# Vertical take-off survey aircraft for hire

**Who and why**
A rental firm hires unmanned aircraft to survey and patrol crews. They work from farm tracks and clearings with no runway. Crews change weekly, landings are rough, and repairs happen beside a van. The firm wants an electric fixed-wing aircraft that takes off and lands vertically.

**Flight**
- Payload 5 kg: the fleet's radio-survey case, 150 × 110 × 120 mm, which brings its own 20 mm straps
- Flies with or without payload, without ballast
- 3 minutes of hover and 30 minutes of cruise at 90 km/h per flight, fully loaded
- Vertical thrust at least 1.4 times the loaded weight
- Manoeuvres to 2.5 g

**Size and mass**
- Span at most 3.3 m, to stand rigged in the depots' bays
- Packs into a van with a 2.5 m load bay
- At most 32 kg at take-off, loaded

**Handling**
- Rigged by two people with hand tools in 15 minutes
- Survives motors cut 50 mm above the ground, fully loaded
- Propellers, landing gear and wings change on site, without glue
- One pull from beyond the propellers stops all propulsion; control checks work with propulsion dead

**Environment**
- Dry weather, 0 to 35 °C; may stand all day in the sun

**Must fit**
- Fleet chargers for 44.4 V and 22.2 V packs

**Volume and cost**
- 100 a year, to order
- Airframe cost aim: €4,000, without drives, batteries and electronics

**Maker**
A light-fabrication shop for sheet and wood. It has no laminating room, and this volume won't pay for steel moulds.

## Design

**Lifting 29 kg, then flying on the wing**

I start with mass. The specification carries 20.5 kg ready to fly: a 7.1 kg frame and 13.4 kg of drives, batteries and avionics. The materials I settle on below bring the frame to about 10.3 kg, so I size for 23.7 kg, or 28.7 kg with payload. That is 282 N, 70 N a rotor in hover.

The brief's 1.4 asks for 99 N a rotor. A 24-inch propeller on a 9010 outrunner gives 112 N at the motor's 3.6 N m peak. Torque follows thrust, so hover takes 3.6 × 70 / 112 = 2.3 N m against 2.5 N m rated. I estimate 115 A in hover; three minutes use 5.8 Ah of a 10 Ah, 44.4 V pack.

Tilting two rotors for cruise would save the separate cruise drive, about 0.9 kg. But each tilt joint would carry 112 N, need its own drive and lock, and wear in the hands of a new crew every week. I fix the four lift rotors and add a pusher, which leaves the nose free for the payload.

The wing has 0.94 m². At a lift coefficient of 1.3 the loaded aircraft stalls near 70 km/h, so 90 km/h leaves a fair margin. A 2.4 m span with the same chords would stall near 77 km/h, too close for gusty work. With an assumed lift-to-drag ratio of 8, drag is 35 N, or 880 W at 25 m/s. At 70% propeller efficiency the shaft needs 1,260 W, about 2.2 N m at 5,500 rpm; the 6350 motor is rated 2.5 N m. The battery gives some 1,480 W, so 30 minutes take 740 Wh of the two packs' 2 × 22.2 × 30 = 1,332 Wh.

**Where the discs fit**

The lift discs have a radius of 305. With the booms at 457 from the centre line, the front discs pass the pod's tapering nose by about 65 mm in plan. A pusher leaves no room for a tail boom on the centre line, so the same two booms carry the tail: two fins leaning in 15°, joined at the top by the stabiliser.

The pusher turns between the rear discs. A 20-inch propeller clears them by about 22 mm; a 22-inch one would leave about 7. The rear discs pass the fins' leading edges by 1,803 − 1,472 − 305 = 26 mm. A blade that strikes a fin breaks up, and aeroplane practice asks an inch here; fins 10 mm further forward would leave only 16 mm. The tail still ends within the booms' length. The fins' 26 mm is only 0.6 mm over the inch, so boom flex there and beside the pusher must be measured, and the tail moved aft if the inch is lost.

**Seams that the booms lock**

A one-piece wing is longer than the van's load bay. I split it at 450 from the centre: an 899 mm centre wing and two panels of about 1,015 mm. The booms lie almost under the seams, so each of a boom's two yokes puts one M5 into the centre wing and one into the panel. The boom locks the panel, and no separate catch is needed. The yokes are 12 mm 6061 aluminium, milled from plate as one profile, with a dowel pin each to place the boom.

At 2.5 g a panel lifts 228 N, centred 463 mm out: 105 N m. The carbon joiner, 34.9 outside and 33 inside, sees 125 MPa. It slides 250 mm into a 38 × 35 carbon sleeve that runs through the centre wing and is also its torque tube.

In each boom a 40 × 38 carbon tube takes the bending. A front rotor's 112 N, 622 mm ahead of the yoke, gives 70 N m and 60 MPa.

**Shells without a laminating room**

Carbon shells would be lighter, but the shop can't laminate, and buying in 26 of them would leave little of the €4,000. Moulds for injection don't pay at 100 a year. I form the shells from ABS sheet over plugs and rout them: 0.8 mm for wing and tail, 0.9 for the boom decks and 1.2 for the deep pod and cowl. Every shell is split or tapered so that it can lift off its plug. Bending goes into bought carbon tubes and 8 × 2 strips, so the ABS holds shape and carries shear. Light grey paint limits heating in the sun.

Ribs, formers and trays are birch plywood, laser-cut, most with slots that set their positions. Spruce strips back the leading-edge seams and, sawn to section, make the control surfaces. Shapes with bores and pockets in several directions, such as tail corners and motor blocks, are printed in PA12. Lift motors stand on channels bent from 2 mm 5052.

**Moving the surfaces**

Five standard servos drive ailerons, rudders and elevator. A 25 mm arm and a 30 mm horn turn 2 N m at stall into 2.4 N m. An aileron has 650 × 53 mm; even the whole dynamic pressure at 90 km/h, 383 Pa, acting at its full chord makes 0.7 N m.

**Hard ground**

Two bows carry tubular skids 470 mm apart. The centre of gravity lies near x = 800, so the rear bow takes about 64% of the weight, 90 N a leg. At its bolt, 211 mm inboard of the skid, that makes 19 N m. The section there is 56 wide less a 5.5 hole, 5 thick: 90 MPa standing. The leg sags about 10 mm, so a 50 mm drop multiplies the load by about 4.3, to 390 MPa. 7075-T6, with about 500 MPa of yield, bears this in a level drop; 6061 would stay bent. A landing on one skid, and fatigue at the hole's edge, are still to be worked out; they may ask for a thicker bow. The rear bow then sags 43 mm and the pusher, further aft, some 10 mm more, out of 74 mm of ground clearance.

**Packs that balance the payload**

The case straps to the floor at x = 395, under the top hatch. With it aboard, the lift pack moves from the floor to the sliding battery tray and the cruise packs move aft. I estimate the centre of gravity at 33% of the mean chord empty and 27% loaded. The crew must get this right, so it belongs on the checklist. With a new crew every week that isn't enough: I have the autopilot compare front and rear throttle in hover, and land again if the balance is wrong. Its limits are to be worked out and tested.

The lift supply runs through a 150 A fuse, the arming key and a distribution board to four 80 A controllers lying in the yokes' windows. Cruise current has its own 100 A fuse and controller. One key, in the pod's left side, opens both circuits; servos and avionics are fed ahead of it. Boom leads meet the wing at screw-locked plugs, panel leads at blind-mate ones. Tail leads lie in open notches, so they go in with their plugs on.

**Building and rigging**

Wing ribs slot on to the spar webs and the skins close over them. Each boom is bonded on its tube while open below, then the keel closes it. The pod's frame is fitted out before its halves go on. In the field, the centre wing's leads are plugged into the pod, the wing slides home and takes two bolts, the panels slide in, the stabiliser joins the booms with two screws and a snap-in plug, two boom plugs are screwed home, eight bolts hold the booms, and the key's lanyard goes under the left boom into its three clips.

**Check against the brief**

- Payload 5 kg and its case: met; for the case's 150 × 110 × 120 mm, the opening is about 200 mm wide, with some 175 mm of height. A camera would need a window in the belly, which has none.
- With or without payload, no ballast: to be tested in flight.
- Hover 3 minutes and cruise 30 minutes at 90 km/h: to be tested; the estimates leave over 40% of each supply.
- Thrust: met at the motors' peak torque, 448 / 282 = 1.59 against 1.4. Losing one rotor in hover still loses the aircraft, so I have the autopilot keep every hover inside a geofence, over ground cleared of people for at least the hover's height all round.
- 2.5 g: not met at cruise speed, where the loaded wing stalls at (90 / 70)² = 1.65 g. It takes 70 × √2.5 = 111 km/h; whether the pusher reaches that has to be worked out, and if it doesn't, the wing must be enlarged. The joiners and boom tubes have ample strength, 125 MPa at most against some 300 or more for carbon tube; the bonded joints are to be tested.
- Span: met, 2.93 m of 3.3.
- Van: met; a boom is 2.03 m, or 2.19 m with its front propeller turned lengthwise, for a 2.5 m bay.
- Mass: met by estimate, 28.7 kg of 32, but 3.2 kg over the specification's figure. That comes from ABS, spruce and aluminium in the frame, and stays open: the frame must be lightened, or the specification raised to 23.7 kg, which the brief's 32 kg allows.
- Rigging in 15 minutes: to be tested; 16 screws.
- 50 mm drop: to be tested.
- Changes without glue: met; propellers, bows, skids and all three wing sections unbolt.
- Stop: met; the lanyard is tied to the key's eye, as one that the crew had to bring could be left behind. It runs under the left boom and through three clips under the left panel, 100 mm ahead of the aileron's servo arm, and ends short of the air-speed probe. Its handle lies 957 − 457 − 305 = 195 mm outboard of the discs, and is too thick to slip back through the last clip. With about 37 mm of slack round the boom and the key 14 mm deep, a pull of about 51 mm cuts both circuits. The lanyard is still to be tested not to draw the key or come loose in flight, where it could reach the pusher, and its clips belong on the checklist. Servos and avionics stay live for the checks.
- Sun and temperature: to be tested.
- Chargers: met, 44.4 V and 22.2 V.
- Cost: not costed. Formed ABS, laser-cut plywood and bought tubes serve it, but parts and labour must be priced against the €4,000.

The balance check and the geofence belong to the autopilot, so the model that follows doesn't show them. I won't release the aircraft for hire until both are set and tested, boom flex at the fins and the pusher is measured, the lanyard has passed its test in flight, and the other open points above are closed.

design.py (build123d, millimetres) builds the pieces and their assembly, and ends with product, the parts list, where each made piece names the folder of its shop programs. Its other words: bodies: what moves as one, the first standing still; joins: how the copies of a body hold; joints: a tree, each at 0 in the pose drawn; loops: pins that close a linkage; cables: drawn only; order: each copy with the way it comes from, and how far; show: about six seconds of the product at work; yearly: how many are made in a year; spec: the ratings, loads, sizes and flows of such a product; drives: what moves each axis; tools: tool points with their payload; balances: it walks, flies, swims or balances. Part 1 of 5:

FILE: design.py
"""Twin-boom VTOL quadplane: four lift rotors, a pusher and five servo-driven surfaces. x aft, y to the right wing, z up."""

import functools
import math
from bisect import bisect
from collections import namedtuple
from itertools import accumulate

from build123d import *


# ---- Shells
SKIN = 0.8
POD_WALL, DECK_WALL = 1.2, 0.9  # the deep shells: pod and boom decks
BOND, EDGE_BOND = 0.12, 0.17  # glue lines under a skin, and between the edges of two halves
LINING = SKIN + BOND
POD_LINING = POD_WALL + BOND
PLY, WEB, PLATE, PAD = 3, 4, 6, 9  # plywood thicknesses
FIT = 0.1  # play of a bonded slot or hole, each side
ROUTED_R = 2.6  # inside corners of the skins
NOSE_STRIP = 6  # depth of the spruce strips on which two skins meet at a leading edge, bedded in thickened epoxy

# ---- Wing: x along the chord from the leading edge, z from the chord plane
WING_X, WING_Z, INCIDENCE = 688, 417, 2.2
CHORD, TIP_CHORD, TIP_SWEEP = 368, 246, 43
THICKNESS, CAMBER, CREST = 0.13, 0.035, 0.4  # of the chord
FLAT_FROM = 0.22  # the underside is flat and level from here aft
SEAM, SEAM_GAP = 450, 0.4
PANEL, DIHEDRAL, TIP_BEVEL, TIP_RAKE = 991, 0.6, 53, 3
SWEEP = math.degrees(math.atan((CHORD - TIP_CHORD - TIP_SWEEP) / PANEL))  # of the trailing edge and the aileron hinge
WING_UNDER = WING_Z - CHORD * math.sin(math.radians(INCIDENCE)) - SKIN
SEAT_WASHER, SEAT_HOLE = (6.4, 12, 1.6), 13  # carry the bolts' clamping past the skin
STAND_OFF = SEAT_WASHER[2] - LINING + 0.04
SEAT_Z = WING_UNDER - STAND_OFF
SPAR_X, SPAR_SLOT_Z = 112, 10
CAP_W, CAP_T = 8, 2  # pultruded carbon spar caps
JOINER_AT, JOINER_D, JOINER_REACH = (136.5, 13.3), 35, 250
SLEEVE_D = 38
SADDLE_Y, SADDLE_L, SADDLE_HALF = (37, 218), 60, 13  # tie a joiner to its panel's spar
PIN_TUBE_AT, PIN_TUBE_D, PIN_TUBE_REACH = (226, 11), 10, 80  # rear joiner
SLEEVE_WALL = 1
CENTRE_HALF = SEAM - SEAM_GAP
DOWEL_RIB, CENTRE_RIBS, BOOM_RIB = 70, (146, 223, 300), 374.5  # the pod hangs on the first; the hardpoints span from the last to the end rib
PANEL_RIBS = (PLY / 2, 73.6, 255, 348, 490, 650, 800, 950)  # the hardpoints span the first two
RIB_RAIL = 6.5  # plywood left round a lightening hole
CABLE_WAY, CABLE_SLOT = (161, 210), (17, 11)  # the ribs' middle hole; in the thick ribs a slot: its level and height
NOSE_BAY = (24, 66)  # the only lightening hole of the ribs that carry a boom
REAR_SPAR_X, REAR_SPAR_W = 302, 8
WING_BOLT_X, WING_BOLT_Y, WING_BOLT_SEAT, WING_BOLT_WELL = 1009, 55, 414.5, 16
DOWEL_Y, DOWEL_D, DOWEL_FROM, DOWEL_LENGTH, DOWEL_WEB_X, DOWEL_SLOT_Z = 45, 8, 670, 132, 32, 4
TRUNK_WINDOW = (54, 56)  # in the underside, over the distribution board
VENT_D = 2.5  # pinholes in the top skins, over the boom bolts
HARDPOINT_W = 34
PANEL_PLUG_AT, PANEL_PLUG = (284, 8), (18, 9, 12)
TIP_CAP, PRINT_WALL = 5, 1.6
PROBE_X, PROBE_PAD, PROBE_SCREWS = 878, (62, 40), ((-17, 8), (17, -8))  # air speed and compass, under the left panel and 650 from the nearest power lead
PROBE_BODY, PROBE_FLANGE, PROBE_DROP, PROBE_REACH = (16, 18), (46, 26, 1.5), 35, 60

# ---- Control surfaces: x aft from the hinge, y along it, z away from the horn
NOSE_GAP, LIP, SPAR_GAP = 2.3, 0.2, 4  # from the hinge: the surface's front face, the outer skin's edge, the rear spar
AILERON_FROM, AILERON_HORN, AILERON_CHORD, AILERON_HINGE_Z, AILERON_TOP = 350, 443, 53, 9.2, 12.8
AILERON_HINGES, AILERON_PIN_SLOPE = (-60, 130, 320, 480), 12
END_GAP = 1.5
HINGE_LEG_D, HINGE_LEG, KNUCKLE_R = 3, 18, 2
HORN_R, HORN_T, HORN_BASE, BACK_PLATE_T = 30, 2.5, 2.5, 1.5
TRIANGLE, BAR = ((0, -6.5), (0, 6.5), (22, 0)), ((0, -6.5), (0, 6.5))  # the back plates' holes
AILERON_PLATE, ELEVATOR_PLATE, RUDDER_PLATE = (9, TRIANGLE, (22, 22, 16)), (8.5, TRIANGLE, (19, 19, 16)), (11, BAR, (16, 16))  # x, holes, screw lengths
BALL_D, BALL_LENGTH, LINK_LENGTH, LINK_THREAD = 6.5, 7, 17, 10
AILERON_ROD, ELEVATOR_ROD, RUDDER_ROD = 75, 40, 30
AILERON_RANGE, TAIL_RANGE = (-22, 28), (-25, 25)  # degrees toward the horn
BALL_Y = (HORN_T + BALL_LENGTH) / 2

# ---- Standard servo, 40 x 20 case, 49.5 x 10 holes, 25-tooth spline: the ears' underside on z = 0, the output on the z axis
SERVO_L, SERVO_W, SERVO_UP, SERVO_DOWN, SERVO_AXIS = 40.4, 20, 10, 26.7, 10.1
SERVO_EARS, SERVO_EAR_T, SERVO_PITCH, SERVO_ACROSS = 54.5, 2.5, 49.5, 10
SERVO_MID = SERVO_AXIS - SERVO_L / 2
SERVO_HOLES = [(SERVO_MID + i * SERVO_PITCH / 2, j * SERVO_ACROSS / 2) for j in (-1, 1) for i in (-1, 1)]
ARM_R, ARM_Z, ARM_T = 25, 15.4, 3
SERVO_BALL = ARM_Z + ARM_T + BALL_LENGTH / 2
SERVO_Y = BALL_Y - SERVO_BALL
AILERON_SERVO_X, COVER, COVER_T, COVER_WINDOW, COVER_MID = -95, (84, 82), 1.5, (62, 76), (-10, 0.5)
COVER_SCREWS = [(COVER_MID[0] + i * 36.5, COVER_MID[1] + j * 25) for i in (-1, 1) for j in (-1, 1)]
RUDDER_SERVO, SERVO_LUG = (-48, -13), 5  # x, z: its screws lie outside the skin, on two lugs of its rib
ELEVATOR_SERVO = (109.5, 13, -16)  # in the stabiliser
ELEVATOR_SEAT = (62, 25, 12)
PILOT_22, PILOT_29 = 1.7, 2.3  # for tapping screws

# ---- Tail: fins and stabiliser share one section
TAIL_X, TAIL_Z, TAIL_CHORD, TAIL_THICKNESS = 1803, 652, 215, 0.12  # an inch behind the rear rotors' discs
TAIL_HINGE_X, TAIL_HINGE_Z, TAIL_PIN_SLOPE = 168, 2.3, 6
FIN_LEAN, FIN_FOOT_Z, FIN_FROM, CORNER_R = 15, 365, 8, 14.5
TAIL_SPAR_X, TAIL_SPAR_D, FIN_SPAR_FROM = 55, 12, -26
TAIL_SCREW_X, TAIL_SCREW_SEAT, TAIL_PEG_X, TAIL_PEG_D, TAIL_LEAD_X = 84, 19.5, 112, 6, 145
CORNER_SPIGOT = 8
TAIL_PLUG_X, TAIL_PLUG, TAIL_SOCKET, TAIL_PIN = 135, (8, 8), (8.8, 12), (6.5, 7)  # parts the elevator's lead at the right corner: diameters and lengths
STAB_RIBS, FIN_RIBS = (-190, 190), (FIN_FROM + PLY / 2, 210)
ELEVATOR_HORN, ELEVATOR_HALF, ELEVATOR_MITRE, ELEVATOR_HINGES = -5, 376, 32, (-325, -110, 110, 325)
RUDDER_HORN, RUDDER_FROM, RUDDER_TO, RUDDER_MITRE, RUDDER_HINGES = 147, 20, 285, 8, (45, 178, 249)

# ---- Booms: y and z from the boom's axis
BOOM_Y, BOOM_Z, BOOM_R, BOOM_LENGTH = 457, 350, 30, 2030
BOOM_NOSE = ((0, 0), (8, 8.5), (30, 17.8), (62, 25.8), (88, 29.3))  # x, radius
FRONT_ROTOR, REAR_ROTOR = 150, 1472
FRONT_NOTCH, REAR_NOTCH = (-46, 46), (-46, 60)  # from the motor's axis, toward the wing
FRONT_SCREWS, REAR_SCREWS = (-28, 28), (-24, 49)
NOSE_END, DECK_FROM = (FRONT_ROTOR + x for x in FRONT_NOTCH)
CONE_FROM, DECK_TO = (REAR_ROTOR - x for x in REAR_NOTCH)
CONE_RISE = 2.24  # degrees
# x, half width, top, bottom, fullness above, fullness below, lean of the sides, height of the widest line
DECK_ROWS = [(x, BOOM_R, top, -BOOM_R, n, 2, lean, 0) for x, top, n, lean in (
    (DECK_FROM, 30, 2, 0), (585, 30, 2, 0), (635, 38, 2.5, 2), (680, 58.5, 5, 8), (700, 55.6, 6, 8), (722, 52.3, 7, 8), (765, 51.2, 8, 6),
    (1050, 51.2, 8, 6), (1078, 46, 4, 6), (1112, 35, 2.3, 1), (1165, 30, 2, 0), (DECK_TO, 30, 2, 0))]
CONE_TIP = BOOM_LENGTH - CONE_FROM
CONE_ROWS = [(x, half, top, bottom, 2, 2, 0, 0) for x, half, top, bottom in (
    (0, 30, 30, -30), (120, 30, 25.5, -34.5), (232, 29.5, 22, -37), (342, 27, 19, -33), (442, 20, 15, -23), (490, 12, 10.5, -12.5), (CONE_TIP, 0, 0, 0))]
SPINE_D, SPINE_WALL, SPINE_Z, SPINE_FROM, SPINE_TO = 40, 1, -7, 96, 1730  # carbon tube, the largest that passes under the motors
SPINE_BORE, GLUE_PORT = SPINE_D + 0.3, 2.5  # what sits on the tube slides on dry; in the jig, epoxy is injected by the ports until it shows at both ends
LANE, LANE_NOTCH = (24.6, -8), (22.2, -13, -2)  # way of the tail leads, in open notches that take them with their plugs on: inner edge, bottom, top
SEAM_HALF, SEAM_INNER = 5, 27  # the spruce strips on which keel and deck meet
PHASE_NOTCH = (12.5, 15.5)  # half width and floor of the way for the motors' leads and cooling air
BOOM_FORMERS = (480, 1210)
YOKE_X, YOKE_T, YOKE_BOLT, YOKE_EAR, YOKE_NECK, YOKE_SHOULDER = (778, 941), 12, 38, 5.4, 22, 24.5
YOKE_PIN, YOKE_PIN_Y, YOKE_PIN_DEEP, YOKE_PIN_SEAT = (4, 16), -20, 7, 3.99  # dowel pins, which align a boom under the centre wing
PLUG_X, PLUG_Y, PLUG, PLUG_SCREW_X, SOCKET_DROP = 874, 441.5, (66, 10, 10), 28, 2
WELL_HALF = 17.5  # the deck's opening between the yokes, which the wing covers
CHANNEL_T, CHANNEL_TOP, CHANNEL_FOOT, CHANNEL_SCREW_Z, CHANNEL_GAP, CHANNEL_HOLE = 2, 16, 0.5, 5.5, 1.5, 16
BULKHEAD, RING = 8, 8
SHELF_Z, SHELF_W, ESC_GAP, LIFT_ESC = 18, 31, 22, (72, 30, 17)  # a controller lies in a yoke's window, and begins ESC_GAP inside the yoke
MOTOR_PLUG, MOTOR_PLUG_X, MOTOR_PLUG_Z = (26, 22, 8), 17, 15  # from the notch's edge
CARRIER_X, CARRIER_T, CARRIER_SCREWS = (-12, 48), 2, ((-6, -12), (-6, 12))  # from the controller's end; it slides out into the deck's opening
KEEL_VENT_X, KEEL_VENT_D = range(815, 906, 18), 10  # the air that the rotors blow into the notches passes the controllers and leaves here
SOCKET_DISCS, SOCKET_LANES, SOCKET_SPIGOT, SOCKET_END = (250, 360), (23, 20), 36, (28, -11)  # in the tail cone; the end's diameter and level

# ---- Lift motor, class 9010: four M4 on a 40 circle below, four M3 on a 20 circle above
LIFT_D, LIFT_H, LIFT_PCD, PROP_PCD = 88, 40, 40, 20
PROP_HUB_D, PROP_HUB_H, PROP_CAP_D, PROP_CAP_H = 38, 12, 30, 3
# radius, chord, middle of the chord ahead of the axis, twist, thickness
LIFT_BLADE = ((14, 24, 0, 0, 10), (38, 32, 2, 13, 8), (65, 50, 7, 19, 6), (95, 61, 10, 18, 5), (140, 57, 8, 14, 4.4), (190, 47, 5, 11, 3.6), (240, 35, 2, 9, 2.8), (280, 24, 0, 7, 2), (305, 13, -2, 6, 1.4))
ROTORS = {"front left": (FRONT_ROTOR, -1, -63, -1), "front right": (FRONT_ROTOR, 1, 68, 1), "rear left": (REAR_ROTOR, -1, 54, 1), "rear right": (REAR_ROTOR, 1, 128, -1)}  # x, side, angle, sense

# ---- Pod
POD_TIP, FIREWALL_X = 103, 1062
POD_ROWS = [
    (POD_TIP, 0, 292, 292, 2, 2, 0, 292), (122, 42, 335, 249, 2, 2.2, 0, 294), (165, 70, 376, 223, 2.2, 2.6, 0, 297), (230, 94, 411, 214, 2.3, 2.8, 0, 302),
    (320, 113, 431, 214, 2.3, 3, 0, 308), (410, 121, 434, 214, 2.1, 3.2, 0, 312), (520, 122, 426, 214, 2, 3.3, 0, 315), (595, 122, 424, 214, 2.1, 3.3, 0, 317),
    (645, 122, 424, 214, 2.5, 3.3, 5, 319), (695, 122, 435, 214, 6.5, 3.3, 14, 320), (752, 122, 450, 214, 12, 3.3, 16, 320), (960, 119, 448, 214, 9, 3.3, 32, 320),
    (FIREWALL_X, 114, 448, 215, 9, 3.3, 26, 320)]
BELLY = 214
CROWN = 1.5  # degrees by which flat tops and the belly fall off from the seam
FAIRING_X, WING_CLEAR = 748, 0.6  # the pod's lip over the leading edge
HATCH_AT, HATCH_SLOPE, HATCH_LENGTH, HATCH_RAKE, HATCH_GAP = (168, 330), 4.5, 433, 33, 0.8
LATCH_X, LATCH_Z, LATCH_PLATE, LATCH_BODY, LATCH_BOLT_D, LATCH_BOLT_Z, LATCH_THROW = 615, 424, (29, 12), (20, 8, 10), 3, -6.5, 15
KEEPER_X, KEEPER_Z, LATCH_TRAVEL = 636, 404, 13.4
# the sunk air ducts: x, lower and upper edge, floor at the lower and the upper edge
DUCT_ROWS = ((940, 276, 292, 121, 123), (980, 276, 295, 108, 112), (1015, 269, 300, 97, 102), (1045, 262, 303, 87, 95), (1080, 261, 304, 78, 87))
COWL_END, COWL_GAP = 1210, 0.4
COWL_ROWS = [
    (FIREWALL_X, 114, 401, 215, 8, 3.3, 9, 320), (1095, 108, 394, 217, 5.5, 3.1, 7, 319), (1130, 97, 386, 223, 4, 2.8, 4, 318), (1160, 83, 377, 231, 3.1, 2.5, 2, 318),
    (1184, 66, 370, 243, 2.6, 2.3, 0, 320), (1200, 49, 365, 266, 2.2, 2.1, 0, 324), (COWL_END, 35, 362, 292, 2, 2, 0, 327)]
COWL_SCREW_X, COWL_SCREWS = 1072, (371, 221)  # heights
COWL_VENT, COWL_VENT_R, COWL_VENT_Z, COWL_HOLE = (96, 32), 7, 272, 44
NOSE_FORMER, BAY_FORMER, DOWEL_FORMER, REAR_FORMER = 159.5, 511.5, 679, 902
FIREWALL_WAY, FIREWALL_GROMMET = (0, 332), (32, 40, 46, PLATE)  # bore, hole, flange, panel
BELLY_STRIP, BELLY_STRIP_X = (10, 1.8), (240, 975)  # the spruce strip on which the pod's halves meet: half width and height
DOWEL_PLATE_T, DOWEL_PLATE_HALF = 2, 70
BOW_SPACER, PENNY_WASHER = (5.3, 10, 3), (5.3, 15, 1)  # bore, diameter, length; the spacer reaches through the skin
FLOOR_Z, FLOOR_HALF, FLOOR_END, BAY_HALF, TUNNEL_HALF = 245, 91, 530, 97, 94
TRAY_UNDER, TRAY_X, TRAY_SCREW_X, HOOK_X = 247, (535, 988), 548, (972, 982, 996)  # the battery tray; a hook's tip, throat and back
DECK_Z, DECK_HALF, DECK_X = 345, 80, (596, 915)  # avionics tray
RAIL_W, WING_PLATE_X, LEG_PLATE, TAB = 12, 985, (69.8, 76), 30
GIRDER_FROM, GIRDER_SLOT_Z, DOWEL_BEAM_Z, TONGUE_W, LUG_L, LUG_PEG = 200, 230, 398, 40, 18, 12

# ---- Pusher, class 6350 motor with an M8 propeller shaft
THRUST_Z, SPACER_R, SPACER_D, SPACER_L, SPACER_THREAD, CROSS_T, CRUISE_PCD = 328, 42, 10, 70, 12, 4, 30
CRUISE_X = FIREWALL_X + SPACER_L + CROSS_T
CRUISE_D, SPINNER_X, SPINNER_D, SPINNER_L, SPINNER_PLATE = 63, 1212, 70, 75, 4
PUSHER_HUB_D, PUSHER_HUB_H, PUSHER_ANGLE, SPINNER_POST = 40, 18, 45, 26
PUSHER_WASHER = (8.4, 24, 2)
SPINNER_SLOT, SPINNER_SLOT_Z, SPINNER_SWIRL = (24, 5), 49, 18
PUSHER_BLADE = ((12, 24, 0, 0, 13), (42, 33, 0, 26, 11), (76, 45, 1, 36, 8), (115, 49, 2, 26, 6.5), (160, 44, 1, 19, 5), (205, 34, 0, 15, 3.6), (238, 23, -1, 13, 2.6), (254, 15, -2, 12.5, 1.8))

# ---- Landing gear
BOW_X, BOW_T, BOW_FLAT, BOW_R, BOW_WIDE, BOW_NARROW, BOW_FOOT_Z, BOW_BOLT_Y = (548, 940), 5, 130, 105, 42, 24, 27, 24
BOW_CROWN = (56, 32)
SKID_Y, SKID_D, SKID_WALL = BOW_FLAT + BOW_R, 16, 1
PLUG_BARB = 0.03  # over the skid's bore; the soft barbs of a free plug stand 0.5 over it, and are drawn as they sit squeezed
SKID_END, SKID_FLAT, SKID_R, SKID_BEND, SKID_NOSE = 1015, 552, 90, 35, 32  # it stands on a slope of 11 degrees with its packs out
CLAMP_R, CLAMP_L, CLAMP_TAB, CLAMP_TOP, CLAMP_BOLTS = 12, 24, 5, 53, (35, 46)

# ---- Electrics
LIFT_PACK, LIFT_PACK_X = (170, 120, 60), 270  # without payload, the centre of gravity lies at 33% of the mean chord
CRUISE_PACK, CRUISE_PACK_X, PACK_CUSHION = (200, 90, 65), 758, (190, 55, 3)
PAYLOAD_X, LOADED = 395, (646, 868)  # with 5 kg there, the lift and cruise packs move to these places on the battery tray: 27%
STRAP_W, STRAP_T, STRAP_PITCH, STRAP_SLOT_Y, GRIP_PAD, GRIP_Y = 20, 1.2, 100, 46, (70, 25), 42
LIFT_PLUG, CRUISE_PLUG, PLUG_DEEP, PACK_SOCKET_Z, LIFT_SOCKET_Y = (32, 16, 30), (21, 10, 24), 8, 34, 34
PACK_LEAD_Y, PACK_LOOP_X = 76, 480  # the cruise packs' own leads pass beside the lift pack, and their loop takes up the packs' travel
TWIN_SOCKET, TWIN_SOCKET_AT, TWIN_PITCH = (24, 50, 14), (612, -5), 25  # for the cruise packs' plugs, under the hatch
MAIN_FUSE, LIFT_FUSE_AT, CRUISE_FUSE_AT, SMALL_FUSE, SMALL_FUSE_AT = (56, 20, 20), (638, -68), (856, -66), (24, 12, 16), (660, 22)
SENSOR, SENSOR_AT = (28, 22, 16), (648, -26)
CLIP_BORE, CLIP_RISE, LIFT_MINUS_Y, CRUISE_MINUS_Y = 8.2, 7, -46, 72
ARM_PLUG, ARM_PLUG_X, ARM_PLUG_Y = (36, 32, 36), 765, -104  # in the pod's left side, under the wing and 310 behind the front rotors' discs
ARM_KEY, ARM_KEY_DEEP, ARM_KEY_LOOP = (28, 26, 20), 14, 18
LANYARD, LANYARD_CORNERS, LANYARD_RISE, LANYARD_RIBS = (6, 2), ((430, 308), (492, 308)), 506, (1, 2, 4)  # section; its way under the left boom, (outboard, up); where it meets the panel; the ribs under which it is clipped
LANYARD_GRIP, LANYARD_GRIP_Y = (22, 12, 90), 957  # outboard of the rotors' discs
AUTOPILOT, AUTOPILOT_X, DAMPER_T = (82, 50, 16), 732, 3
BOARD, BOARD_R, BOARD_X, BOARD_T, BOARD_HOLES, BOARD_POST = (104, 80), 4, 848, 2, (94, 70), 10
BOARD_INLET, INLET_D, BOARD_SIGNALS = ((-35, -26), (-44, -11)), 5.7, (-45, 18)  # plus and minus; the autopilot's plug
OUTLET_X, OUTLET_Y, OUTLET_PITCH = 16.5, 14, 7.2  # four XT60 sockets under the wing's window
CRUISE_ESC, CRUISE_ESC_Z = (84, 36, 22), 256
RADIO, RADIO_AT, REGULATOR, REGULATOR_Y = (55, 26, 12), (760, -42), (55, 30, 17), 44
GPS_D, GPS_X = 50, 62  # the receiver's x is on the hatch sill

# ---- Standard parts
CLEAR = {3: 3.4, 4: 4.5, 5: 5.5}  # clearance holes
SCREW_HEADS = {7380: {3: (5.7, 1.65, 2), 4: (7.6, 2.2, 2.5), 5: (9.5, 2.75, 3)}, 4762: {3: (5.5, 3, 2.5), 4: (7, 4, 3), 5: (8.5, 5, 4)}}  # across, high, key
TAPPING_HEADS = {2.2: (4.2, 1.83), 2.9: (5.5, 2.41)}
TEE_NUTS = {4: (15, 1.1, 5.5), 5: (17, 1.2, 6.6)}  # flange, sheet, hole for the barrel

ON_BASE = (Align.CENTER, Align.CENTER, Align.MIN)
HANGING = (Align.CENTER, Align.CENTER, Align.MAX)
SIDES = (-1, 1)  # left, right


# ======================================================================== Geometry
def sin(a):
    return math.sin(math.radians(a))


def cos(a):
    return math.cos(math.radians(a))


def tan(a):
    return math.tan(math.radians(a))


def frame(origin, x=(1, 0, 0), z=(0, 0, 1)):
    return Location(Plane(origin=Vector(origin), x_dir=Vector(x), z_dir=Vector(z)))


def spot(place, *point):
    return (place * Pos(*point)).position


def way(place, *direction):
    return spot(place, *direction) - place.position


def mirrored(place, flat=False):
    """The same place on the other side, for a piece that is symmetric about its XZ plane (flat: about its XY plane), or its mirror image."""
    origin, x, z = (Vector(v.X, -v.Y, v.Z) for v in (place.position, way(place, 1, 0, 0), way(place, 0, 0, 1)))
    return frame(origin, x, -z if flat else z)


def pair(place, flat=False):
    """Left and right."""
    return sorted([place, mirrored(place, flat)], key=lambda p: p.position.Y)


def rib_at(y):
    return frame((0, y, 0), (1, 0, 0), (0, -1, 0))


def former_at(x):
    return frame((x, 0, 0), (0, 1, 0), (1, 0, 0))


def between(a, b, x=(1, 0, 0)):
    """z from a toward b."""
    z = (Vector(b) - Vector(a)).normalized()
    return frame(a, Vector(x) - z * Vector(x).dot(z), z)


def slab(x0, x1, y0, y1, z0, z1):
    return Solid.make_box(x1 - x0, y1 - y0, z1 - z0, Plane((x0, y0, z0)))


def curve(points, ways=None):
    return Edge.make_spline([Vector(p) for p in points], ways, parameters=list(range(len(points))), scale=False)


def closed(*runs):
    """A wire through smooth runs of points, joined by straight lines; a run of one point is a corner."""
    edges = []
    for run, following in zip(runs, runs[1:] + runs[:1]):
        if len(run) > 1:
            edges.append(curve(run))
        if (Vector(run[-1]) - Vector(following[0])).length > 1e-6:
            edges.append(Edge.make_line(run[-1], following[0]))
    return Wire(edges)


def other_hand(piece):
    with BuildPart() as hand:
        add(piece.mirror(Plane.XZ))
    return hand.part


def cut_flat(outline, thickness):
    """A flat piece, with the XY plane in its middle."""
    with BuildPart() as plate:
        extrude(Pos(0, 0, -thickness / 2) * outline, amount=thickness, dir=(0, 0, 1))
    return plate.part


# ---- Aerofoils. t runs from 0 at the leading edge to 1 at the trailing edge; side is 1 above, -1 below
def naca(s, thickness):
    return 5 * thickness * (0.2969 * math.sqrt(s) - 0.126 * s - 0.3516 * s**2 + 0.2843 * s**3 - 0.1036 * s**4)


def wing_foil(y=0):
    """The section at y from the root of an outer panel; the centre wing has that of the root."""
    chord, nose = CHORD + (TIP_CHORD - CHORD) * y / PANEL, TIP_SWEEP * y / PANEL

    def point(t, side):
        s = t * t
        if side > 0:
            camber = CAMBER * (1 - ((s - CREST) / (CREST if s < CREST else 1 - CREST)) ** 2)
            return nose + chord * s, chord * (camber + naca(s, THICKNESS)) + SKIN * s
        return nose + chord * s, -(chord * tan(INCIDENCE) * (1 - s) + SKIN) * math.sqrt(1 - max(1 - s / FLAT_FROM, 0) ** 3)

    return point


def tail_foil(t, side):
    return TAIL_CHORD * t * t, side * (TAIL_CHORD * naca(t * t, TAIL_THICKNESS) + SKIN * t * t)


def inside(foil, t, side, inset):
    (x, z), (x1, z1) = foil(t, side), foil(t + 1e-5, side)
    step = math.hypot(x1 - x, z1 - z)
    return (x + side * inset * (z1 - z) / step, z - side * inset * (x1 - x) / step) if t else (x + inset, 0)


def foil_t(foil, x, side, inset):
    low, high = 0, 1
    for _ in range(30):
        low, high = ((low + high) / 2, high) if inside(foil, (low + high) / 2, side, inset)[0] < x else (low, (low + high) / 2)
    return low


def height(foil, x, side, inset=0):
    return inside(foil, foil_t(foil, x, side, inset), side, inset)[1]


def surface(foil, side, inset=0, to=None, count=24):
    """Points of one surface from the leading edge to x = to. Inside a skin it ends on the chord plane, one wall short of the trailing edge."""
    end = foil_t(foil, to, side, inset) if to else 1
    points = [inside(foil, end * k / count, side, inset) for k in range(count + 1)]
    return points[:-1] + [(foil(1, side)[0] - inset, 0)] if inset and not to else points


def foil_face(foil, inset, to):
    return Face(closed(surface(foil, 1, inset, to)[::-1], surface(foil, -1, inset, to)))


def lightening(foil, x0, x1, inset=LINING + RIB_RAIL):
    """A hole with round ends that follows the section."""
    def end(x, sense):
        r = 0
        for _ in range(12):
            top, bottom = (height(foil, x + sense * r, side, inset) for side in (1, -1))
            r = max((top - bottom) / 2, 2.5)
        return x + sense * r, (top + bottom) / 2, r

    (xa, za, ra), (xb, zb, rb) = end(x0, 1), end(x1, -1)
    slope, spread = math.degrees(math.atan2(zb - za, xb - xa)), math.degrees(math.acos((ra - rb) / math.hypot(xb - xa, zb - za)))
    fore, aft = ([(x + r * cos(slope + a), z + r * sin(slope + a)) for a in (spread, tip, -spread)] for x, z, r, tip in ((xa, za, ra, 180), (xb, zb, rb, 0)))
    return Face(Wire([Edge.make_three_point_arc(*fore), Edge.make_line(fore[2], aft[2]), Edge.make_three_point_arc(*aft[::-1]), Edge.make_line(aft[0], fore[0])]))


def skin_sheet(stations, side, to=None):
    """One skin between two (y, section) stations, as it comes off its tool."""
    def section(y, foil):
        outer, inner = ([(x, y, z) for x, z in surface(foil, side, inset, to)] for inset in (0, SKIN))
        if to:
            return closed(outer, inner[::-1])
        if side > 0:
            return closed(outer, [(outer[-1][0], y, 0)], inner[::-1])
        return closed(outer[:13], outer[-1:], [(outer[-1][0], y, 0)], inner[-1:], inner[12::-1])  # the flat underside is a plane

    (y0, near), (y1, far) = stations
    whole = Solid.extrude(Face(section(y0, near)), (0, y1 - y0, 0)) if near is far else Solid.make_loft([section(*s) for s in stations], ruled=True)
    return parted(whole, "top" if side > 0 else "bottom")


def foil_room(stations, inset, to):
    return Solid.make_loft([closed(*([(x, y, z) for x, z in surface(foil, side, inset, to(y))][::-side] for side in (1, -1))) for y, foil in stations], ruled=True)


# ---- Bodies lofted through rows
def row_at(rows, x, tip=None):
    """The row at x, on curves that pass through the given rows and never overshoot them, and close round at a tip."""
    def run(v):
        return v if tip is None else math.copysign(math.sqrt(abs(v - tip)), v - tip)

    us, u = [run(r[0]) for r in rows], run(x)
    k = min(max(bisect(us, u) - 1, 0), len(rows) - 2)
    h, row = us[k + 1] - us[k], [x]
    t = (u - us[k]) / h
    for i in range(1, len(rows[0])):
        before, here, after = ((rows[j + 1][i] - rows[j][i]) / (us[j + 1] - us[j]) for j in (max(k - 1, 0), k, min(k + 1, len(rows) - 2)))
        p, q = (2 * a * here / (a + here) if a * here > 0 else 0 for a in (before, after))
        row.append((1 + 2 * t) * (1 - t) ** 2 * rows[k][i] + t * (1 - t) ** 2 * h * p + t * t * (3 - 2 * t) * rows[k + 1][i] + t * t * (t - 1) * h * q)
    return row


def lined(rows, x, inset, tip=None):
    row, a, b = (row_at(rows, x + dx, tip) for dx in (0, -0.05, 0.05))
    for i, sense in ((1, -1), (2, -1), (3, 1)):
        row[i] += sense * inset * math.hypot(1, (b[i] - a[i]) / 0.1)
    return row


def crowned(high, n, y):
    """The height of a quarter section of fullness n, less its fall at y."""
    return high - math.copysign(y * tan(CROWN) * min(max(n - 2.2, 0), 1), high)


def half_width(row, z):
    _, half, top, bottom, n_top, n_bottom, lean, mid = row
    high, n, lean = (top - mid, n_top, lean) if z > mid else (bottom - mid, n_bottom, 0)
    low, wide = 0, half
    for _ in range(30):
        y = (low + wide) / 2
        r = (z - mid) / crowned(high, n, y)
        low, wide = (y, wide) if y < (half - lean * r * r) * max(1 - r**n, 0) ** (1 / n) else (low, y)
    return low


def outline(row, part, count=24):
    """Points (y, z) of a section: its "right", "top" or "bottom" half."""
    _, half, top, bottom, n_top, n_bottom, lean, mid = row

    def quarter(high, n, lean):
        rays = [(cos(k / 2), sin(k / 2)) for k in range(181)]
        return [(y := (half - lean * (b / size) ** 2) * a / size, mid + crowned(high, n, y) * b / size) for a, b in rays for size in [(abs(a) ** n + b**n) ** (1 / n)]]

    upper, lower = quarter(top - mid, n_top, lean), quarter(bottom - mid, n_bottom, 0)
    over = upper if part == "top" else lower
    fine = upper[::-1] + lower[1:] if part == "right" else over + [(-y, z) for y, z in over[-2::-1]]
    run = [0, *accumulate(math.dist(a, b) for a, b in zip(fine, fine[1:]))]
    spots = [(bisect(run, s := run[-1] * k / count) - 1, s) for k in range(1, count)]
    return [fine[0], *(tuple(a + (b - a) * (s - run[i]) / (run[i + 1] - run[i]) for a, b in zip(fine[i], fine[i + 1])) for i, s in spots), fine[-1]]


def past_parting(rows, x, part, inset, tip, count):
    """Half a section and a little more, so that it meets its parting squarely."""
    row = lined(rows, x, inset, tip)
    points = outline(row, part, count)
    before, after = ([(-y, z) if part == "right" else (y, 2 * row[7] - z) for y, z in run] for run in (points[2:0:-1], points[-2:-4:-1]))
    return [(x, y, z) for y, z in before + points + after]


def parted(solid, part):
    return solid.split({"right": Plane.ZX, "top": Plane.XY, "bottom": Plane.YX}[part].offset(EDGE_BOND / 2), Keep.TOP)


def hull(rows, stations, part, inset=0, tip=None, count=24):
    """A smooth solid through rows: "all" of it, or one half and a little more."""
    def section(x):
        if part != "all":
            return closed(past_parting(rows, x, part, inset, tip, count))
        half = outline(lined(rows, x, inset, tip), "right", count)
        ring = [Vector(x, -y, z) for y, z in half[:-1]] + [Vector(x, y, z) for y, z in half[:0:-1]]
        return Wire([Edge.make_spline(ring, periodic=True, parameters=list(range(len(ring) + 1)))])

    return Solid.make_loft([section(x) for x in stations])


def sheet(rows, stations, part, wall, tip=None, count=24, inset=0):
    """Half a hollow body and a little more, lofted with its wall. At a tip, a small cap closes it."""
    shell = Solid.make_loft([closed(past_parting(rows, x, part, inset, tip, count), past_parting(rows, x, part, inset + wall, tip, count)[::-1]) for x in stations])
    reach = min(stations, key=lambda x: abs(x - tip)) - tip if tip else None
    if reach is None or abs(reach) > 3:
        return shell
    return shell.fuse(hull(rows, sorted(tip + reach * k for k in (0.35, 0.7, 1.3)), part, wall / 12, tip, count))


def steps(a, b, step):
    count = round(abs(b - a) / step)
    return [a + (b - a) * k / count for k in range(count + 1)]


POD_STATIONS = [POD_TIP + x for x in (1.5, 2.5, 4, 6.2, 9.3, 13.5, 19, 27, 38, 51, 66)] + steps(POD_TIP + 83, FIREWALL_X, 19)
DECK_STATIONS = steps(DECK_FROM, DECK_TO, 15)
CONE_STATIONS = steps(0, CONE_TIP - 48, 18) + [CONE_TIP - x for x in (34, 23, 15, 9.5, 6, 3.7, 2.3, 1.4)]


@functools.cache
def pod_body(part, inset=0, past=0):
    return hull(POD_ROWS, POD_STATIONS + [FIREWALL_X + past] * bool(past), part, inset, POD_TIP, 32)


@functools.cache
def cowl_body(inset=0, past=0):
    stations = steps(FIREWALL_X + COWL_GAP - past, 1170, 13) + [1180, 1188, 1194, 1199, 1203, COWL_END - inset / 2 - 3.2, COWL_END - inset]
    return hull(COWL_ROWS, stations, "all", inset, count=32)


@functools.cache
def cone_body(part, inset=0, past=0):
    return hull(CONE_ROWS, [-past] * bool(past) + CONE_STATIONS, part, inset, CONE_TIP, 12)


def boom_body(to, inset=0):
    """The round boom from its nose to x = to."""
    with BuildPart() as boom:
        with BuildSketch():
            with BuildLine():
                rows = (*BOOM_NOSE, (NOSE_END, BOOM_R), (DECK_FROM, BOOM_R))
                nose = [(x + inset * (1 - r / BOOM_R) ** 2, max(r - inset, 0)) for x, r in (row_at(rows, NOSE_END * t * t, 0) for t in steps(0, 1, 0.1))]
                add(curve(nose))
                Polyline((NOSE_END, BOOM_R - inset), *([(to, BOOM_R - inset)] if to > NOSE_END else []), (to, 0), nose[0])
            make_face()
        revolve(axis=Axis.X)
    return boom.part


def duct(grown=0):
    def section(x, low, high, floor_low, floor_high):
        corners = ((floor_low - 1.1 * grown, low - 0.4 * grown), (floor_high - 1.1 * grown, high + grown), (135, high + grown + 5), (135, low - 1.5 * grown - (135 - floor_low)))
        return Wire.make_polygon([(x, y, z) for y, z in corners])

    return Solid.make_loft([section(*row) for row in DUCT_ROWS])


def pod_row(x):
    return lined(POD_ROWS, x, POD_LINING, POD_TIP)


def room(a, b):
    """The room for a former whose faces lie at two rows, in (y, z)."""
    points = outline([a[0], min(a[1], b[1]), min(a[2], b[2]), max(a[3], b[3]), min(a[4], b[4]), min(a[5], b[5]), max(a[6], b[6]), a[7]], "right", 32)
    return Face(closed(points, [(-y, z) for y, z in points[::-1]]))


def blade(rows, sense):
    """A propeller blade along x; sense 1 turns anticlockwise about its thrust, z."""
    def section(r):
        _, chord, ahead, twist, thick = row_at(rows, r)
        ring = [(chord / 2 * cos(a), thick / 2 * sin(a) * (1 + 0.35 * cos(a)) + 0.03 * chord * sin(a) ** 2 * (r > rows[1][0])) for a in range(0, 360, 30)]
        return Wire([Edge.make_spline([Vector(r, sense * (ahead + u * cos(twist) - v * sin(twist)), u * sin(twist) + v * cos(twist)) for u, v in ring], periodic=True, parameters=list(range(13)))])

    return Solid.make_loft([section(r) for r in steps(rows[0][0], rows[-1][0], 22)])


# ---- Frames. The right wing, the right boom and the left fin are drawn; the others are their mirror images
WING = Pos(WING_X, 0, WING_Z) * Rot(0, INCIDENCE, 0)
OUTER = WING * Pos(0, SEAM + SEAM_GAP, 0) * Rot(DIHEDRAL, 0, 0)
AILERON_IN_PANEL = Pos(CHORD - AILERON_HORN * tan(SWEEP) - AILERON_CHORD / cos(SWEEP), AILERON_HORN, AILERON_HINGE_Z) * Rot(0, 0, SWEEP)
AILERON = OUTER * AILERON_IN_PANEL
AILERON_UNDER = -AILERON_HINGE_Z - SKIN - AILERON_CHORD * tan(INCIDENCE)  # the underside, below the hinge
COVER_IN_HINGE = Pos(AILERON_SERVO_X, SERVO_Y, AILERON_UNDER + AILERON_SERVO_X * tan(INCIDENCE)) * Rot(0, -INCIDENCE, 0) * Pos(0, 0, LINING)
COVER_IN_PANEL = AILERON_IN_PANEL * COVER_IN_HINGE
SERVO_ON_COVER = frame((0, 0, SERVO_W / 2 + FIT), (1, 0, 0), (0, 1, 0))
BOOM = Pos(0, BOOM_Y, BOOM_Z)
CONE = BOOM * Pos(CONE_FROM, 0, 0) * Rot(0, -CONE_RISE, 0)
STAB = Pos(TAIL_X, 0, TAIL_Z)
FIN = frame((TAIL_X, -BOOM_Y, FIN_FOOT_Z), (1, 0, 0), (0, -cos(FIN_LEAN), sin(FIN_LEAN)))
CORNER_ANGLE = 90 - FIN_LEAN
FIN_TOP = (TAIL_Z - FIN_FOOT_Z) / cos(FIN_LEAN) - CORNER_R * tan(CORNER_ANGLE / 2)
STAB_HALF = BOOM_Y - (TAIL_Z - FIN_FOOT_Z) * tan(FIN_LEAN) - CORNER_R * tan(CORNER_ANGLE / 2)
FIN_IN_CONE = mirrored(CONE).inverse() * FIN
RUDDER_IN_FIN = Pos(TAIL_HINGE_X, RUDDER_HORN, TAIL_HINGE_Z)
RUDDER = FIN * RUDDER_IN_FIN
ELEVATOR = STAB * Pos(TAIL_HINGE_X, ELEVATOR_HORN, TAIL_HINGE_Z)
HATCH = Pos(HATCH_AT[0], 0, HATCH_AT[1]) * Rot(0, -HATCH_SLOPE, 0)
LATCH = Pos(LATCH_X, 0, LATCH_Z + EDGE_BOND)
PUSHER = frame((0, 0, THRUST_Z), (0, -sin(PUSHER_ANGLE), cos(PUSHER_ANGLE)), (1, 0, 0))
BOOM_BOLTS = [(x, BOOM_Y + side * YOKE_BOLT) for side in SIDES for x in YOKE_X]  # inner pair, outer pair
PANEL_RISE = math.degrees(math.atan(tan(DIHEDRAL) + tan(SWEEP) * tan(INCIDENCE)))  # of an outer panel's flat underside


def underside(y):
    return WING_UNDER + max(y - SEAM, 0) * tan(PANEL_RISE)


PROBE_Y = SEAM + SEAM_GAP + PANEL_RIBS[5] + PLY / 2 + 2 * FIT + PROBE_PAD[1] / 2
PROBE = mirrored(Pos(PROBE_X, PROBE_Y, underside(PROBE_Y)) * Rot(PANEL_RISE, 0, 0) * Pos(0, 0, LINING))  # on the face of its pad


# ======================================================================== Shells
ROOT_FOIL = wing_foil()
CENTRE_STATIONS = ((-CENTRE_HALF, ROOT_FOIL), (CENTRE_HALF, ROOT_FOIL))
PANEL_STATIONS = ((0, ROOT_FOIL), (PANEL + 35, wing_foil(PANEL + 35)))
TIP_PLANE = Plane(origin=(TIP_SWEEP + TIP_CHORD, PANEL, 0), z_dir=(tan(TIP_RAKE), -1, tan(TIP_BEVEL)))  # looks inboard


def in_plan(place, x, y, z):
    """Where a point of the aircraft lies in the plan of a wing panel."""
    return tuple(spot(place.inverse(), x, y, z))[:2]


def centre_skin(side):
    with BuildPart() as skin:
        add(skin_sheet(CENTRE_STATIONS, side))
        with BuildSketch():
            with Locations(*[(0, s * DOWEL_Y) for s in SIDES]):
                RectangleRounded(14, DOWEL_D + 2, ROUTED_R)
            with Locations(*[in_plan(WING, WING_BOLT_X, s * WING_BOLT_Y, WING_BOLT_SEAT if side > 0 else WING_UNDER) for s in SIDES]):
                Circle((WING_BOLT_WELL if side > 0 else SEAT_HOLE) / 2)
            with Locations(*[in_plan(WING, x, s * y, WING_UNDER) for x, y in BOOM_BOLTS[:2] for s in SIDES]):
                Circle((VENT_D if side > 0 else SEAT_HOLE) / 2)
            if side < 0:  # ways for the cables and the yokes' pins
                with Locations(in_plan(WING, PLUG_X, 0, WING_UNDER)):
                    RectangleRounded(*TRUNK_WINDOW, 8)
                with Locations(*[in_plan(WING, PLUG_X, s * PLUG_Y, WING_UNDER) for s in SIDES]):
                    RectangleRounded(PLUG[0] + 0.6, PLUG[1] + 0.6, 3.3)
                with Locations(*[in_plan(WING, x, s * (BOOM_Y + YOKE_PIN_Y), WING_UNDER) for x in YOKE_X for s in SIDES]):
                    Circle(YOKE_PIN[0] / 2 + 1)
        extrude(amount=50, both=True, mode=Mode.SUBTRACT)
    return skin.part


def make_centre_top_skin():
    return centre_skin(1)


def make_centre_bottom_skin():
    return centre_skin(-1)


def beyond_tip(side):
    """In plan: what lies outboard of the line in which a skin meets the tip's bevel."""
    def point(t):
        y = PANEL
        for _ in range(4):
            x, z = inside(wing_foil(y), t, side, SKIN / 2)
            y = PANEL + (x - TIP_SWEEP - TIP_CHORD) * tan(TIP_RAKE) + z * tan(TIP_BEVEL)
        return x, y

    edge = [point(t) for t in steps(0.1, 0.99, 0.05)]
    return Face(closed(edge, [(CHORD, edge[-1][1])], [(CHORD, PANEL + 60)], [(0, PANEL + 60)], [(0, edge[0][1] - 40 * side)]))


@functools.cache
def panel_skin(side):
    with BuildPart() as skin:
        add(skin_sheet(PANEL_STATIONS, side))
        extrude(beyond_tip(side), amount=50, both=True, mode=Mode.SUBTRACT)
        with BuildSketch() as cuts:
            edge = [tuple(spot(AILERON_IN_PANEL, LIP if side > 0 else -SPAR_GAP, y, 0))[:2] for y in (0, 700)]
            inner = (edge[0][0] + (edge[0][1] - AILERON_FROM) * tan(SWEEP), AILERON_FROM)
            Polygon(inner, (CHORD, AILERON_FROM), (CHORD, edge[1][1]), edge[1], align=None)
            fillet(cuts.vertices().sort_by_distance((*inner, 0))[0], ROUTED_R)
            with Locations(*[in_plan(OUTER, x, y, underside(y)) for x, y in BOOM_BOLTS[2:]]):
                Circle((VENT_D if side > 0 else SEAT_HOLE) / 2)
            if side < 0:  # servo bay
                with Locations(Location(tuple(spot(COVER_IN_PANEL, *COVER_MID, 0))[:2], SWEEP)):
                    RectangleRounded(COVER[0] + 1, COVER[1] + 1, 5.5)
        extrude(amount=50, both=True, mode=Mode.SUBTRACT)
    return skin.part


def make_right_top_skin():
    return panel_skin(1)


def make_right_bottom_skin():
    return panel_skin(-1)


def make_left_top_skin():
    return other_hand(panel_skin(1))


def make_left_bottom_skin():
    with BuildPart() as skin:
        add(other_hand(panel_skin(-1)))
        with BuildSketch():  # for the air-speed probe
            with Locations(in_plan(mirrored(OUTER), *PROBE.position)):
                RectangleRounded(PROBE_FLANGE[0] + 1, PROBE_FLANGE[1] + 1, 6.5)
        extrude(amount=50, both=True, mode=Mode.SUBTRACT)
    return skin.part


STAB_STATIONS = ((-STAB_HALF + FIT, tail_foil), (STAB_HALF - FIT, tail_foil))
FIN_STATIONS = ((FIN_FROM, tail_foil), (FIN_TOP - FIT, tail_foil))


def tail_skin(stations, side):
    return skin_sheet(stations, side, TAIL_HINGE_X + (LIP if side > 0 else -SPAR_GAP))


def stabiliser_skin(side):
    with BuildPart() as skin:
        add(tail_skin(STAB_STATIONS, side))
        with BuildSketch():
            with Locations((ELEVATOR_SERVO[0] + SERVO_MID, ELEVATOR_SERVO[1])):  # the servo's bottom above, its seat below
                RectangleRounded(*((SERVO_L + 3, SERVO_W + 2) if side > 0 else (ELEVATOR_SEAT[0] + 1.5, ELEVATOR_SEAT[1] + 1.5)), ROUTED_R)
        extrude(amount=20, both=True, mode=Mode.SUBTRACT)
    return skin.part


def make_stabiliser_top_skin():
    return stabiliser_skin(1)


def make_stabiliser_bottom_skin():
    return stabiliser_skin(-1)


def make_fin_outer_skin():
    with BuildPart() as skin:
        add(tail_skin(FIN_STATIONS, 1))
    return skin.part


def make_left_fin_inner_skin():
    with BuildPart() as skin:
        add(tail_skin(FIN_STATIONS, -1))
        with BuildSketch():  # round the servo's case, ears and arm
            with Locations((TAIL_HINGE_X + RUDDER_SERVO[0], RUDDER_HORN + SERVO_Y)):
                with Locations((SERVO_MID, (SERVO_UP - SERVO_DOWN) / 2)):
                    RectangleRounded(SERVO_L + 2, SERVO_UP + SERVO_DOWN + 2, ROUTED_R)
                with Locations((SERVO_MID, (5 - PAD) / 2)):
                    RectangleRounded(SERVO_PITCH + 2 * SERVO_LUG + 4, PAD + 7, ROUTED_R)
                with Locations((-1, SERVO_UP + 2.5)):
                    RectangleRounded(2 * SERVO_AXIS + 4, 18, ROUTED_R)
        extrude(amount=20, both=True, mode=Mode.SUBTRACT)
    return skin.part


def make_right_fin_inner_skin():
    return other_hand(make_left_fin_inner_skin())

def make_left_tail_corner():
    """Turns the section from the fin into the stabiliser. Origin at the stabiliser's left end."""
    bend = Axis((0, 0, -CORNER_R), (1, 0, 0))
    over, under = surface(tail_foil, 1, 0, TAIL_HINGE_X + LIP), surface(tail_foil, -1, 0, TAIL_HINGE_X - SPAR_GAP)
    lip = over[-1][1] - 1.1
    section = Face(closed(over[::-1], under, [(under[-1][0], lip)], [(over[-1][0], lip)]))
    foot = Pos(0, 0, -CORNER_R) * Rot(CORNER_ANGLE, 0, 0) * Pos(0, 0, CORNER_R) * rib_at(0)
    with BuildSketch() as core:
        add(foil_face(tail_foil, 2.6, TAIL_HINGE_X - SPAR_GAP - REAR_SPAR_W - 2))
        for x, w in ((TAIL_SPAR_X, TAIL_SPAR_D + 4), (TAIL_SCREW_X, 11), (TAIL_PEG_X, TAIL_PEG_D + 2)):
            with Locations((x, 0)):
                Rectangle(w, 40, mode=Mode.SUBTRACT)
    with BuildPart() as corner:
        revolve(rib_at(0) * section, bend, CORNER_ANGLE)
        extrude(foot * foil_face(tail_foil, LINING, TAIL_HINGE_X - SPAR_GAP - REAR_SPAR_W - FIT), amount=CORNER_SPIGOT, dir=way(foot, 0, 0, 1))
        for pocket in core.faces():
            revolve(rib_at(0) * pocket, bend, CORNER_ANGLE, mode=Mode.SUBTRACT)
            extrude(foot * pocket, amount=CORNER_SPIGOT, dir=way(foot, 0, 0, 1), mode=Mode.SUBTRACT)
        with Locations(foot * Pos(TAIL_SPAR_X, 0, CORNER_SPIGOT)):
            Hole(TAIL_SPAR_D / 2 + FIT, CORNER_SPIGOT + 2)
        for x, d, length in ((TAIL_SPAR_X, TAIL_SPAR_D - 2.4, 25), (TAIL_PEG_X, TAIL_PEG_D, PAD)):  # pegs into the stabiliser
            with Locations(frame((x, 0, 0), z=(0, 1, 0))):
                Cylinder(d / 2, length, align=ON_BASE)
            chamfer(corner.edges(Select.LAST).sort_by(Axis.Y)[-1], 0.8)
        with Locations(frame((TAIL_SCREW_X, -TAIL_SCREW_SEAT, 0), z=(0, -1, 0))):
            Cylinder(2.25, TAIL_SCREW_SEAT + 1, align=HANGING, mode=Mode.SUBTRACT)
            Cylinder(4.1, 10, align=ON_BASE, mode=Mode.SUBTRACT)
    return corner.part


def make_right_tail_corner():
    return other_hand(make_left_tail_corner())


def boom_shell(to, part):
    with BuildPart() as shell:
        add(parted(boom_body(to), part))
        add(boom_body(to + 1, SKIN), mode=Mode.SUBTRACT)
    return shell.part


def make_boom_keel():
    with BuildPart() as keel:
        add(boom_shell(CONE_FROM - 3 * FIT, "bottom"))
        with Locations(*[(x, 0, -BOOM_R) for x in KEEL_VENT_X]):
            Cylinder(KEEL_VENT_D / 2, 6, mode=Mode.SUBTRACT)
    return keel.part


def make_boom_nose():
    return boom_shell(NOSE_END, "top")


@functools.cache
def deck_sheet():
    return parted(sheet(DECK_ROWS, DECK_STATIONS, "top", DECK_WALL, count=16, inset=SKIN - DECK_WALL), "top")


@functools.cache
def make_right_boom_deck():
    with BuildPart() as deck:
        add(deck_sheet())
        with BuildSketch():  # ways for the yokes, the controllers and the plug
            with Locations(*[(x, 0) for x in YOKE_X]):
                RectangleRounded(YOKE_T + 2, 2 * YOKE_SHOULDER + 2, ROUTED_R)
            with Locations((PLUG_X, PLUG_Y - BOOM_Y)):
                RectangleRounded(PLUG[0] + 4, PLUG[1] + 2, ROUTED_R)
            add(box_at(*YOKE_X, -WELL_HALF, WELL_HALF))
        extrude(amount=80, mode=Mode.SUBTRACT)
    return deck.part


def make_left_boom_deck():
    return other_hand(make_right_boom_deck())


@functools.cache
def cone_sheet(part):
    return parted(sheet(CONE_ROWS, CONE_STATIONS, part, SKIN, CONE_TIP, 12), part)


def make_tail_cone_keel():
    with BuildPart() as keel:
        add(cone_sheet("bottom"))
    return keel.part


def on_cone(x, z):
    """In plan: where a point of the fin's section passes through the tail cone's deck."""
    along = FIN_FROM
    for _ in range(6):
        point = spot(FIN_IN_CONE, x, along, z)
        _, half, top, *_ = lined(CONE_ROWS, point.X, SKIN / 2, CONE_TIP)
        along += top * math.sqrt(1 - (point.Y / half) ** 2) - point.Z
    return point.X, point.Y


@functools.cache
def make_left_tail_cone_deck():
    with BuildPart() as deck:
        add(cone_sheet("top"))
        with BuildSketch() as fin:
            outer, inner = ([on_cone(*point) for point in surface(tail_foil, side, -0.7, TAIL_HINGE_X + 2)] for side in (1, -1))
            add(Face(closed(outer[:0:-1] + inner)))
            fillet(fin.vertices(), ROUTED_R)
        extrude(amount=BOOM_R, mode=Mode.SUBTRACT)
    return deck.part


def make_right_tail_cone_deck():
    return other_hand(make_left_tail_cone_deck())


def hatch_cut():
    """The hatch's room in the pod, seen from the side, in the hatch's frame."""
    gap = HATCH_GAP
    with BuildSketch() as side:
        rear = HATCH_LENGTH + gap / cos(HATCH_RAKE) - gap * tan(HATCH_RAKE)
        Polygon((-gap, -gap), (rear, -gap), (rear + 130 * tan(HATCH_RAKE), 130 - gap), (-gap, 130 - gap), align=None)
        fillet(side.vertices().group_by(Axis.Y)[0], ROUTED_R)
    return side.sketch


def hatch_plan():
    """The hatch from above. Seen from the side, its rear edge is a straight rake."""
    def point(k):
        x = LATCH_X
        for _ in range(5):
            local = spot(HATCH.inverse(), x, *outline(lined(POD_ROWS, x, POD_WALL * 0.7, POD_TIP), "top", 32)[k])
            x += HATCH_LENGTH + local.Z * tan(HATCH_RAKE) - local.X
        return local.X, local.Y

    rear = [point(k) for k in range(3, 30)]
    return Face(closed(rear, [(rear[-1][0] - 20, -130)], [(0, -130)], [(0, 130)], [(rear[0][0] - 20, 130)]))


def wing_cut():
    """The wing's room in the pod, seen from the side."""
    nose = [[tuple(spot(WING, x, 0, z))[::2] for x, z in surface(wing_foil(), side, -WING_CLEAR, to, 12)] for side, to in ((1, FAIRING_X - WING_X - 1), (-1, CHORD * FLAT_FROM))]
    aft, seat = FIREWALL_X + 20, nose[1][-1][1]
    return Face(closed(nose[0][::-1], nose[1], [(aft, seat)], [(aft, 480)], [(nose[0][-1][0], 480)]))


@functools.cache
def pod_sheet():
    """The right half with its sunk air duct, as it comes off its tool."""
    walls = duct(POD_WALL) & pod_body("right", POD_WALL / 2)
    return parted(sheet(POD_ROWS, POD_STATIONS, "right", POD_WALL, POD_TIP, 32), "right").fuse(walls).cut(duct())


@functools.cache
def make_right_pod_half():
    with BuildPart() as half:
        add(pod_sheet())
        for cut in (HATCH * rib_at(-10) * hatch_cut(), rib_at(-10) * wing_cut()):
            extrude(cut, amount=150, dir=(0, 1, 0), mode=Mode.SUBTRACT)
        with Locations(*[(x, BOW_BOLT_Y, BELLY + 5) for x in BOW_X]):
            Hole((BOW_SPACER[1] + 0.5) / 2, 8)
    return half.part


def make_left_pod_half():
    with BuildPart() as half:
        add(other_hand(make_right_pod_half()))
        with BuildSketch(Plane.XZ.offset(-ARM_PLUG_Y)):  # for the arming socket
            with Locations((ARM_PLUG_X, DECK_Z + ARM_PLUG[2] / 2)):
                RectangleRounded(ARM_PLUG[0] + 2, ARM_PLUG[2] + 2, ROUTED_R)
        extrude(amount=ARM_PLUG[1], mode=Mode.SUBTRACT)
    return half.part


HATCH_STATIONS = [x for x in POD_STATIONS if 135 < x < 670]


@functools.cache
def hatch_sheet():
    return HATCH.inverse() * sheet(POD_ROWS, HATCH_STATIONS, "top", POD_WALL, POD_TIP, 32)


def make_hatch():
    with BuildPart() as hatch:
        add(hatch_sheet())
        extrude(hatch_plan(), amount=130, dir=(0, 0, 1), mode=Mode.INTERSECT)
        with BuildSketch(Plane(spot(HATCH.inverse() * LATCH, 0, 0, -POD_WALL / 2))):
            RectangleRounded(LATCH_BODY[0] + 4.7, LATCH_BODY[1] + 0.6, ROUTED_R)
        extrude(amount=4, both=True, mode=Mode.SUBTRACT)
    return hatch.part


def cowl_screw(z):
    """The place of a right cowl screw on the skin, z outward."""
    def point(x, z):
        return Vector(x, half_width(row_at(COWL_ROWS, x), z), z)

    here = point(COWL_SCREW_X, z)
    aft = point(COWL_SCREW_X + 0.1, z) - here
    return frame(here, aft, (point(COWL_SCREW_X, z + 0.05) - here).cross(aft))


@functools.cache
def cowl_sheet():
    return cowl_body() - cowl_body(POD_WALL, 4)


def make_cowl():
    with BuildPart() as cowl:
        add(cowl_sheet())
        with BuildSketch(Plane(former_at(COWL_END + 1))):
            with Locations((0, THRUST_Z)):
                Circle(COWL_HOLE / 2)
            with Locations((0, COWL_VENT_Z)):
                RectangleRounded(*COWL_VENT, COWL_VENT_R)
        extrude(amount=-70, mode=Mode.SUBTRACT)
        with Locations(*[place for z in COWL_SCREWS for place in pair(cowl_screw(z))]):
            Cylinder(1.7, 8, mode=Mode.SUBTRACT)
    return cowl.part


TAIL_FRONT = height(tail_foil, TAIL_HINGE_X + NOSE_GAP, 1)
AILERON_SECTION = [(x, z - AILERON_HINGE_Z) for x, z in (
    (NOSE_GAP, -SKIN - (AILERON_CHORD - NOSE_GAP) * tan(INCIDENCE)), (AILERON_CHORD, -SKIN), (AILERON_CHORD, SKIN), (NOSE_GAP, AILERON_TOP))]
TAIL_SECTION = [(x, z - TAIL_HINGE_Z) for x, z in (
    (NOSE_GAP, -TAIL_FRONT), (TAIL_CHORD - TAIL_HINGE_X, -SKIN), (TAIL_CHORD - TAIL_HINGE_X, SKIN), (NOSE_GAP, TAIL_FRONT))]
# a strip's end: y on the hinge line, and the degrees by which it leans with z and with x
AILERON_ENDS = (((AILERON_FROM + END_GAP - AILERON_HORN) / cos(SWEEP), 0, -SWEEP), ((PANEL + AILERON_HINGE_Z * tan(TIP_BEVEL) - AILERON_CHORD * tan(TIP_RAKE) - AILERON_HORN) / cos(SWEEP), TIP_BEVEL, TIP_RAKE - SWEEP))
ELEVATOR_ENDS = ((-ELEVATOR_HALF - ELEVATOR_HORN, 0, ELEVATOR_MITRE), (ELEVATOR_HALF - ELEVATOR_HORN, 0, -ELEVATOR_MITRE))
RUDDER_ENDS = ((RUDDER_FROM - RUDDER_HORN, 0, 0), (RUDDER_TO - RUDDER_HORN, 0, -RUDDER_MITRE))
ELEVATOR_PINS = [y - ELEVATOR_HORN for y in ELEVATOR_HINGES]
RUDDER_PINS = [y - RUDDER_HORN for y in RUDDER_HINGES]


def strip(section, ends, holes=()):
    """A sawn strip along y. holes: (place, diameter, depth), drilled along -z of the place."""
    with BuildPart() as piece:
        with BuildSketch(Plane.XZ):
            Polygon(*section, align=None)
        extrude(amount=PANEL, both=True)
        for (y, mitre, bevel), keep in zip(ends, (Keep.TOP, Keep.BOTTOM)):
            split(bisect_by=Plane((0, y, 0), z_dir=(-tan(bevel), 1, -tan(mitre))), keep=keep)
        for place, d, depth in holes:
            with Locations(place):
                Cylinder(d / 2, depth, align=HANGING, mode=Mode.SUBTRACT)
    return piece.part


def on_face(section, x, side=1):
    """A place on the outer (1) or horn (-1) face of a surface, with z out of the outer face or into the horn face."""
    (x0, z0), (x1, z1) = (section[3], section[2]) if side > 0 else section[:2]
    return frame((x, 0, z0 + (z1 - z0) * (x - x0) / (x1 - x0)), (x1 - x0, 0, z1 - z0), (z0 - z1, 0, x1 - x0))
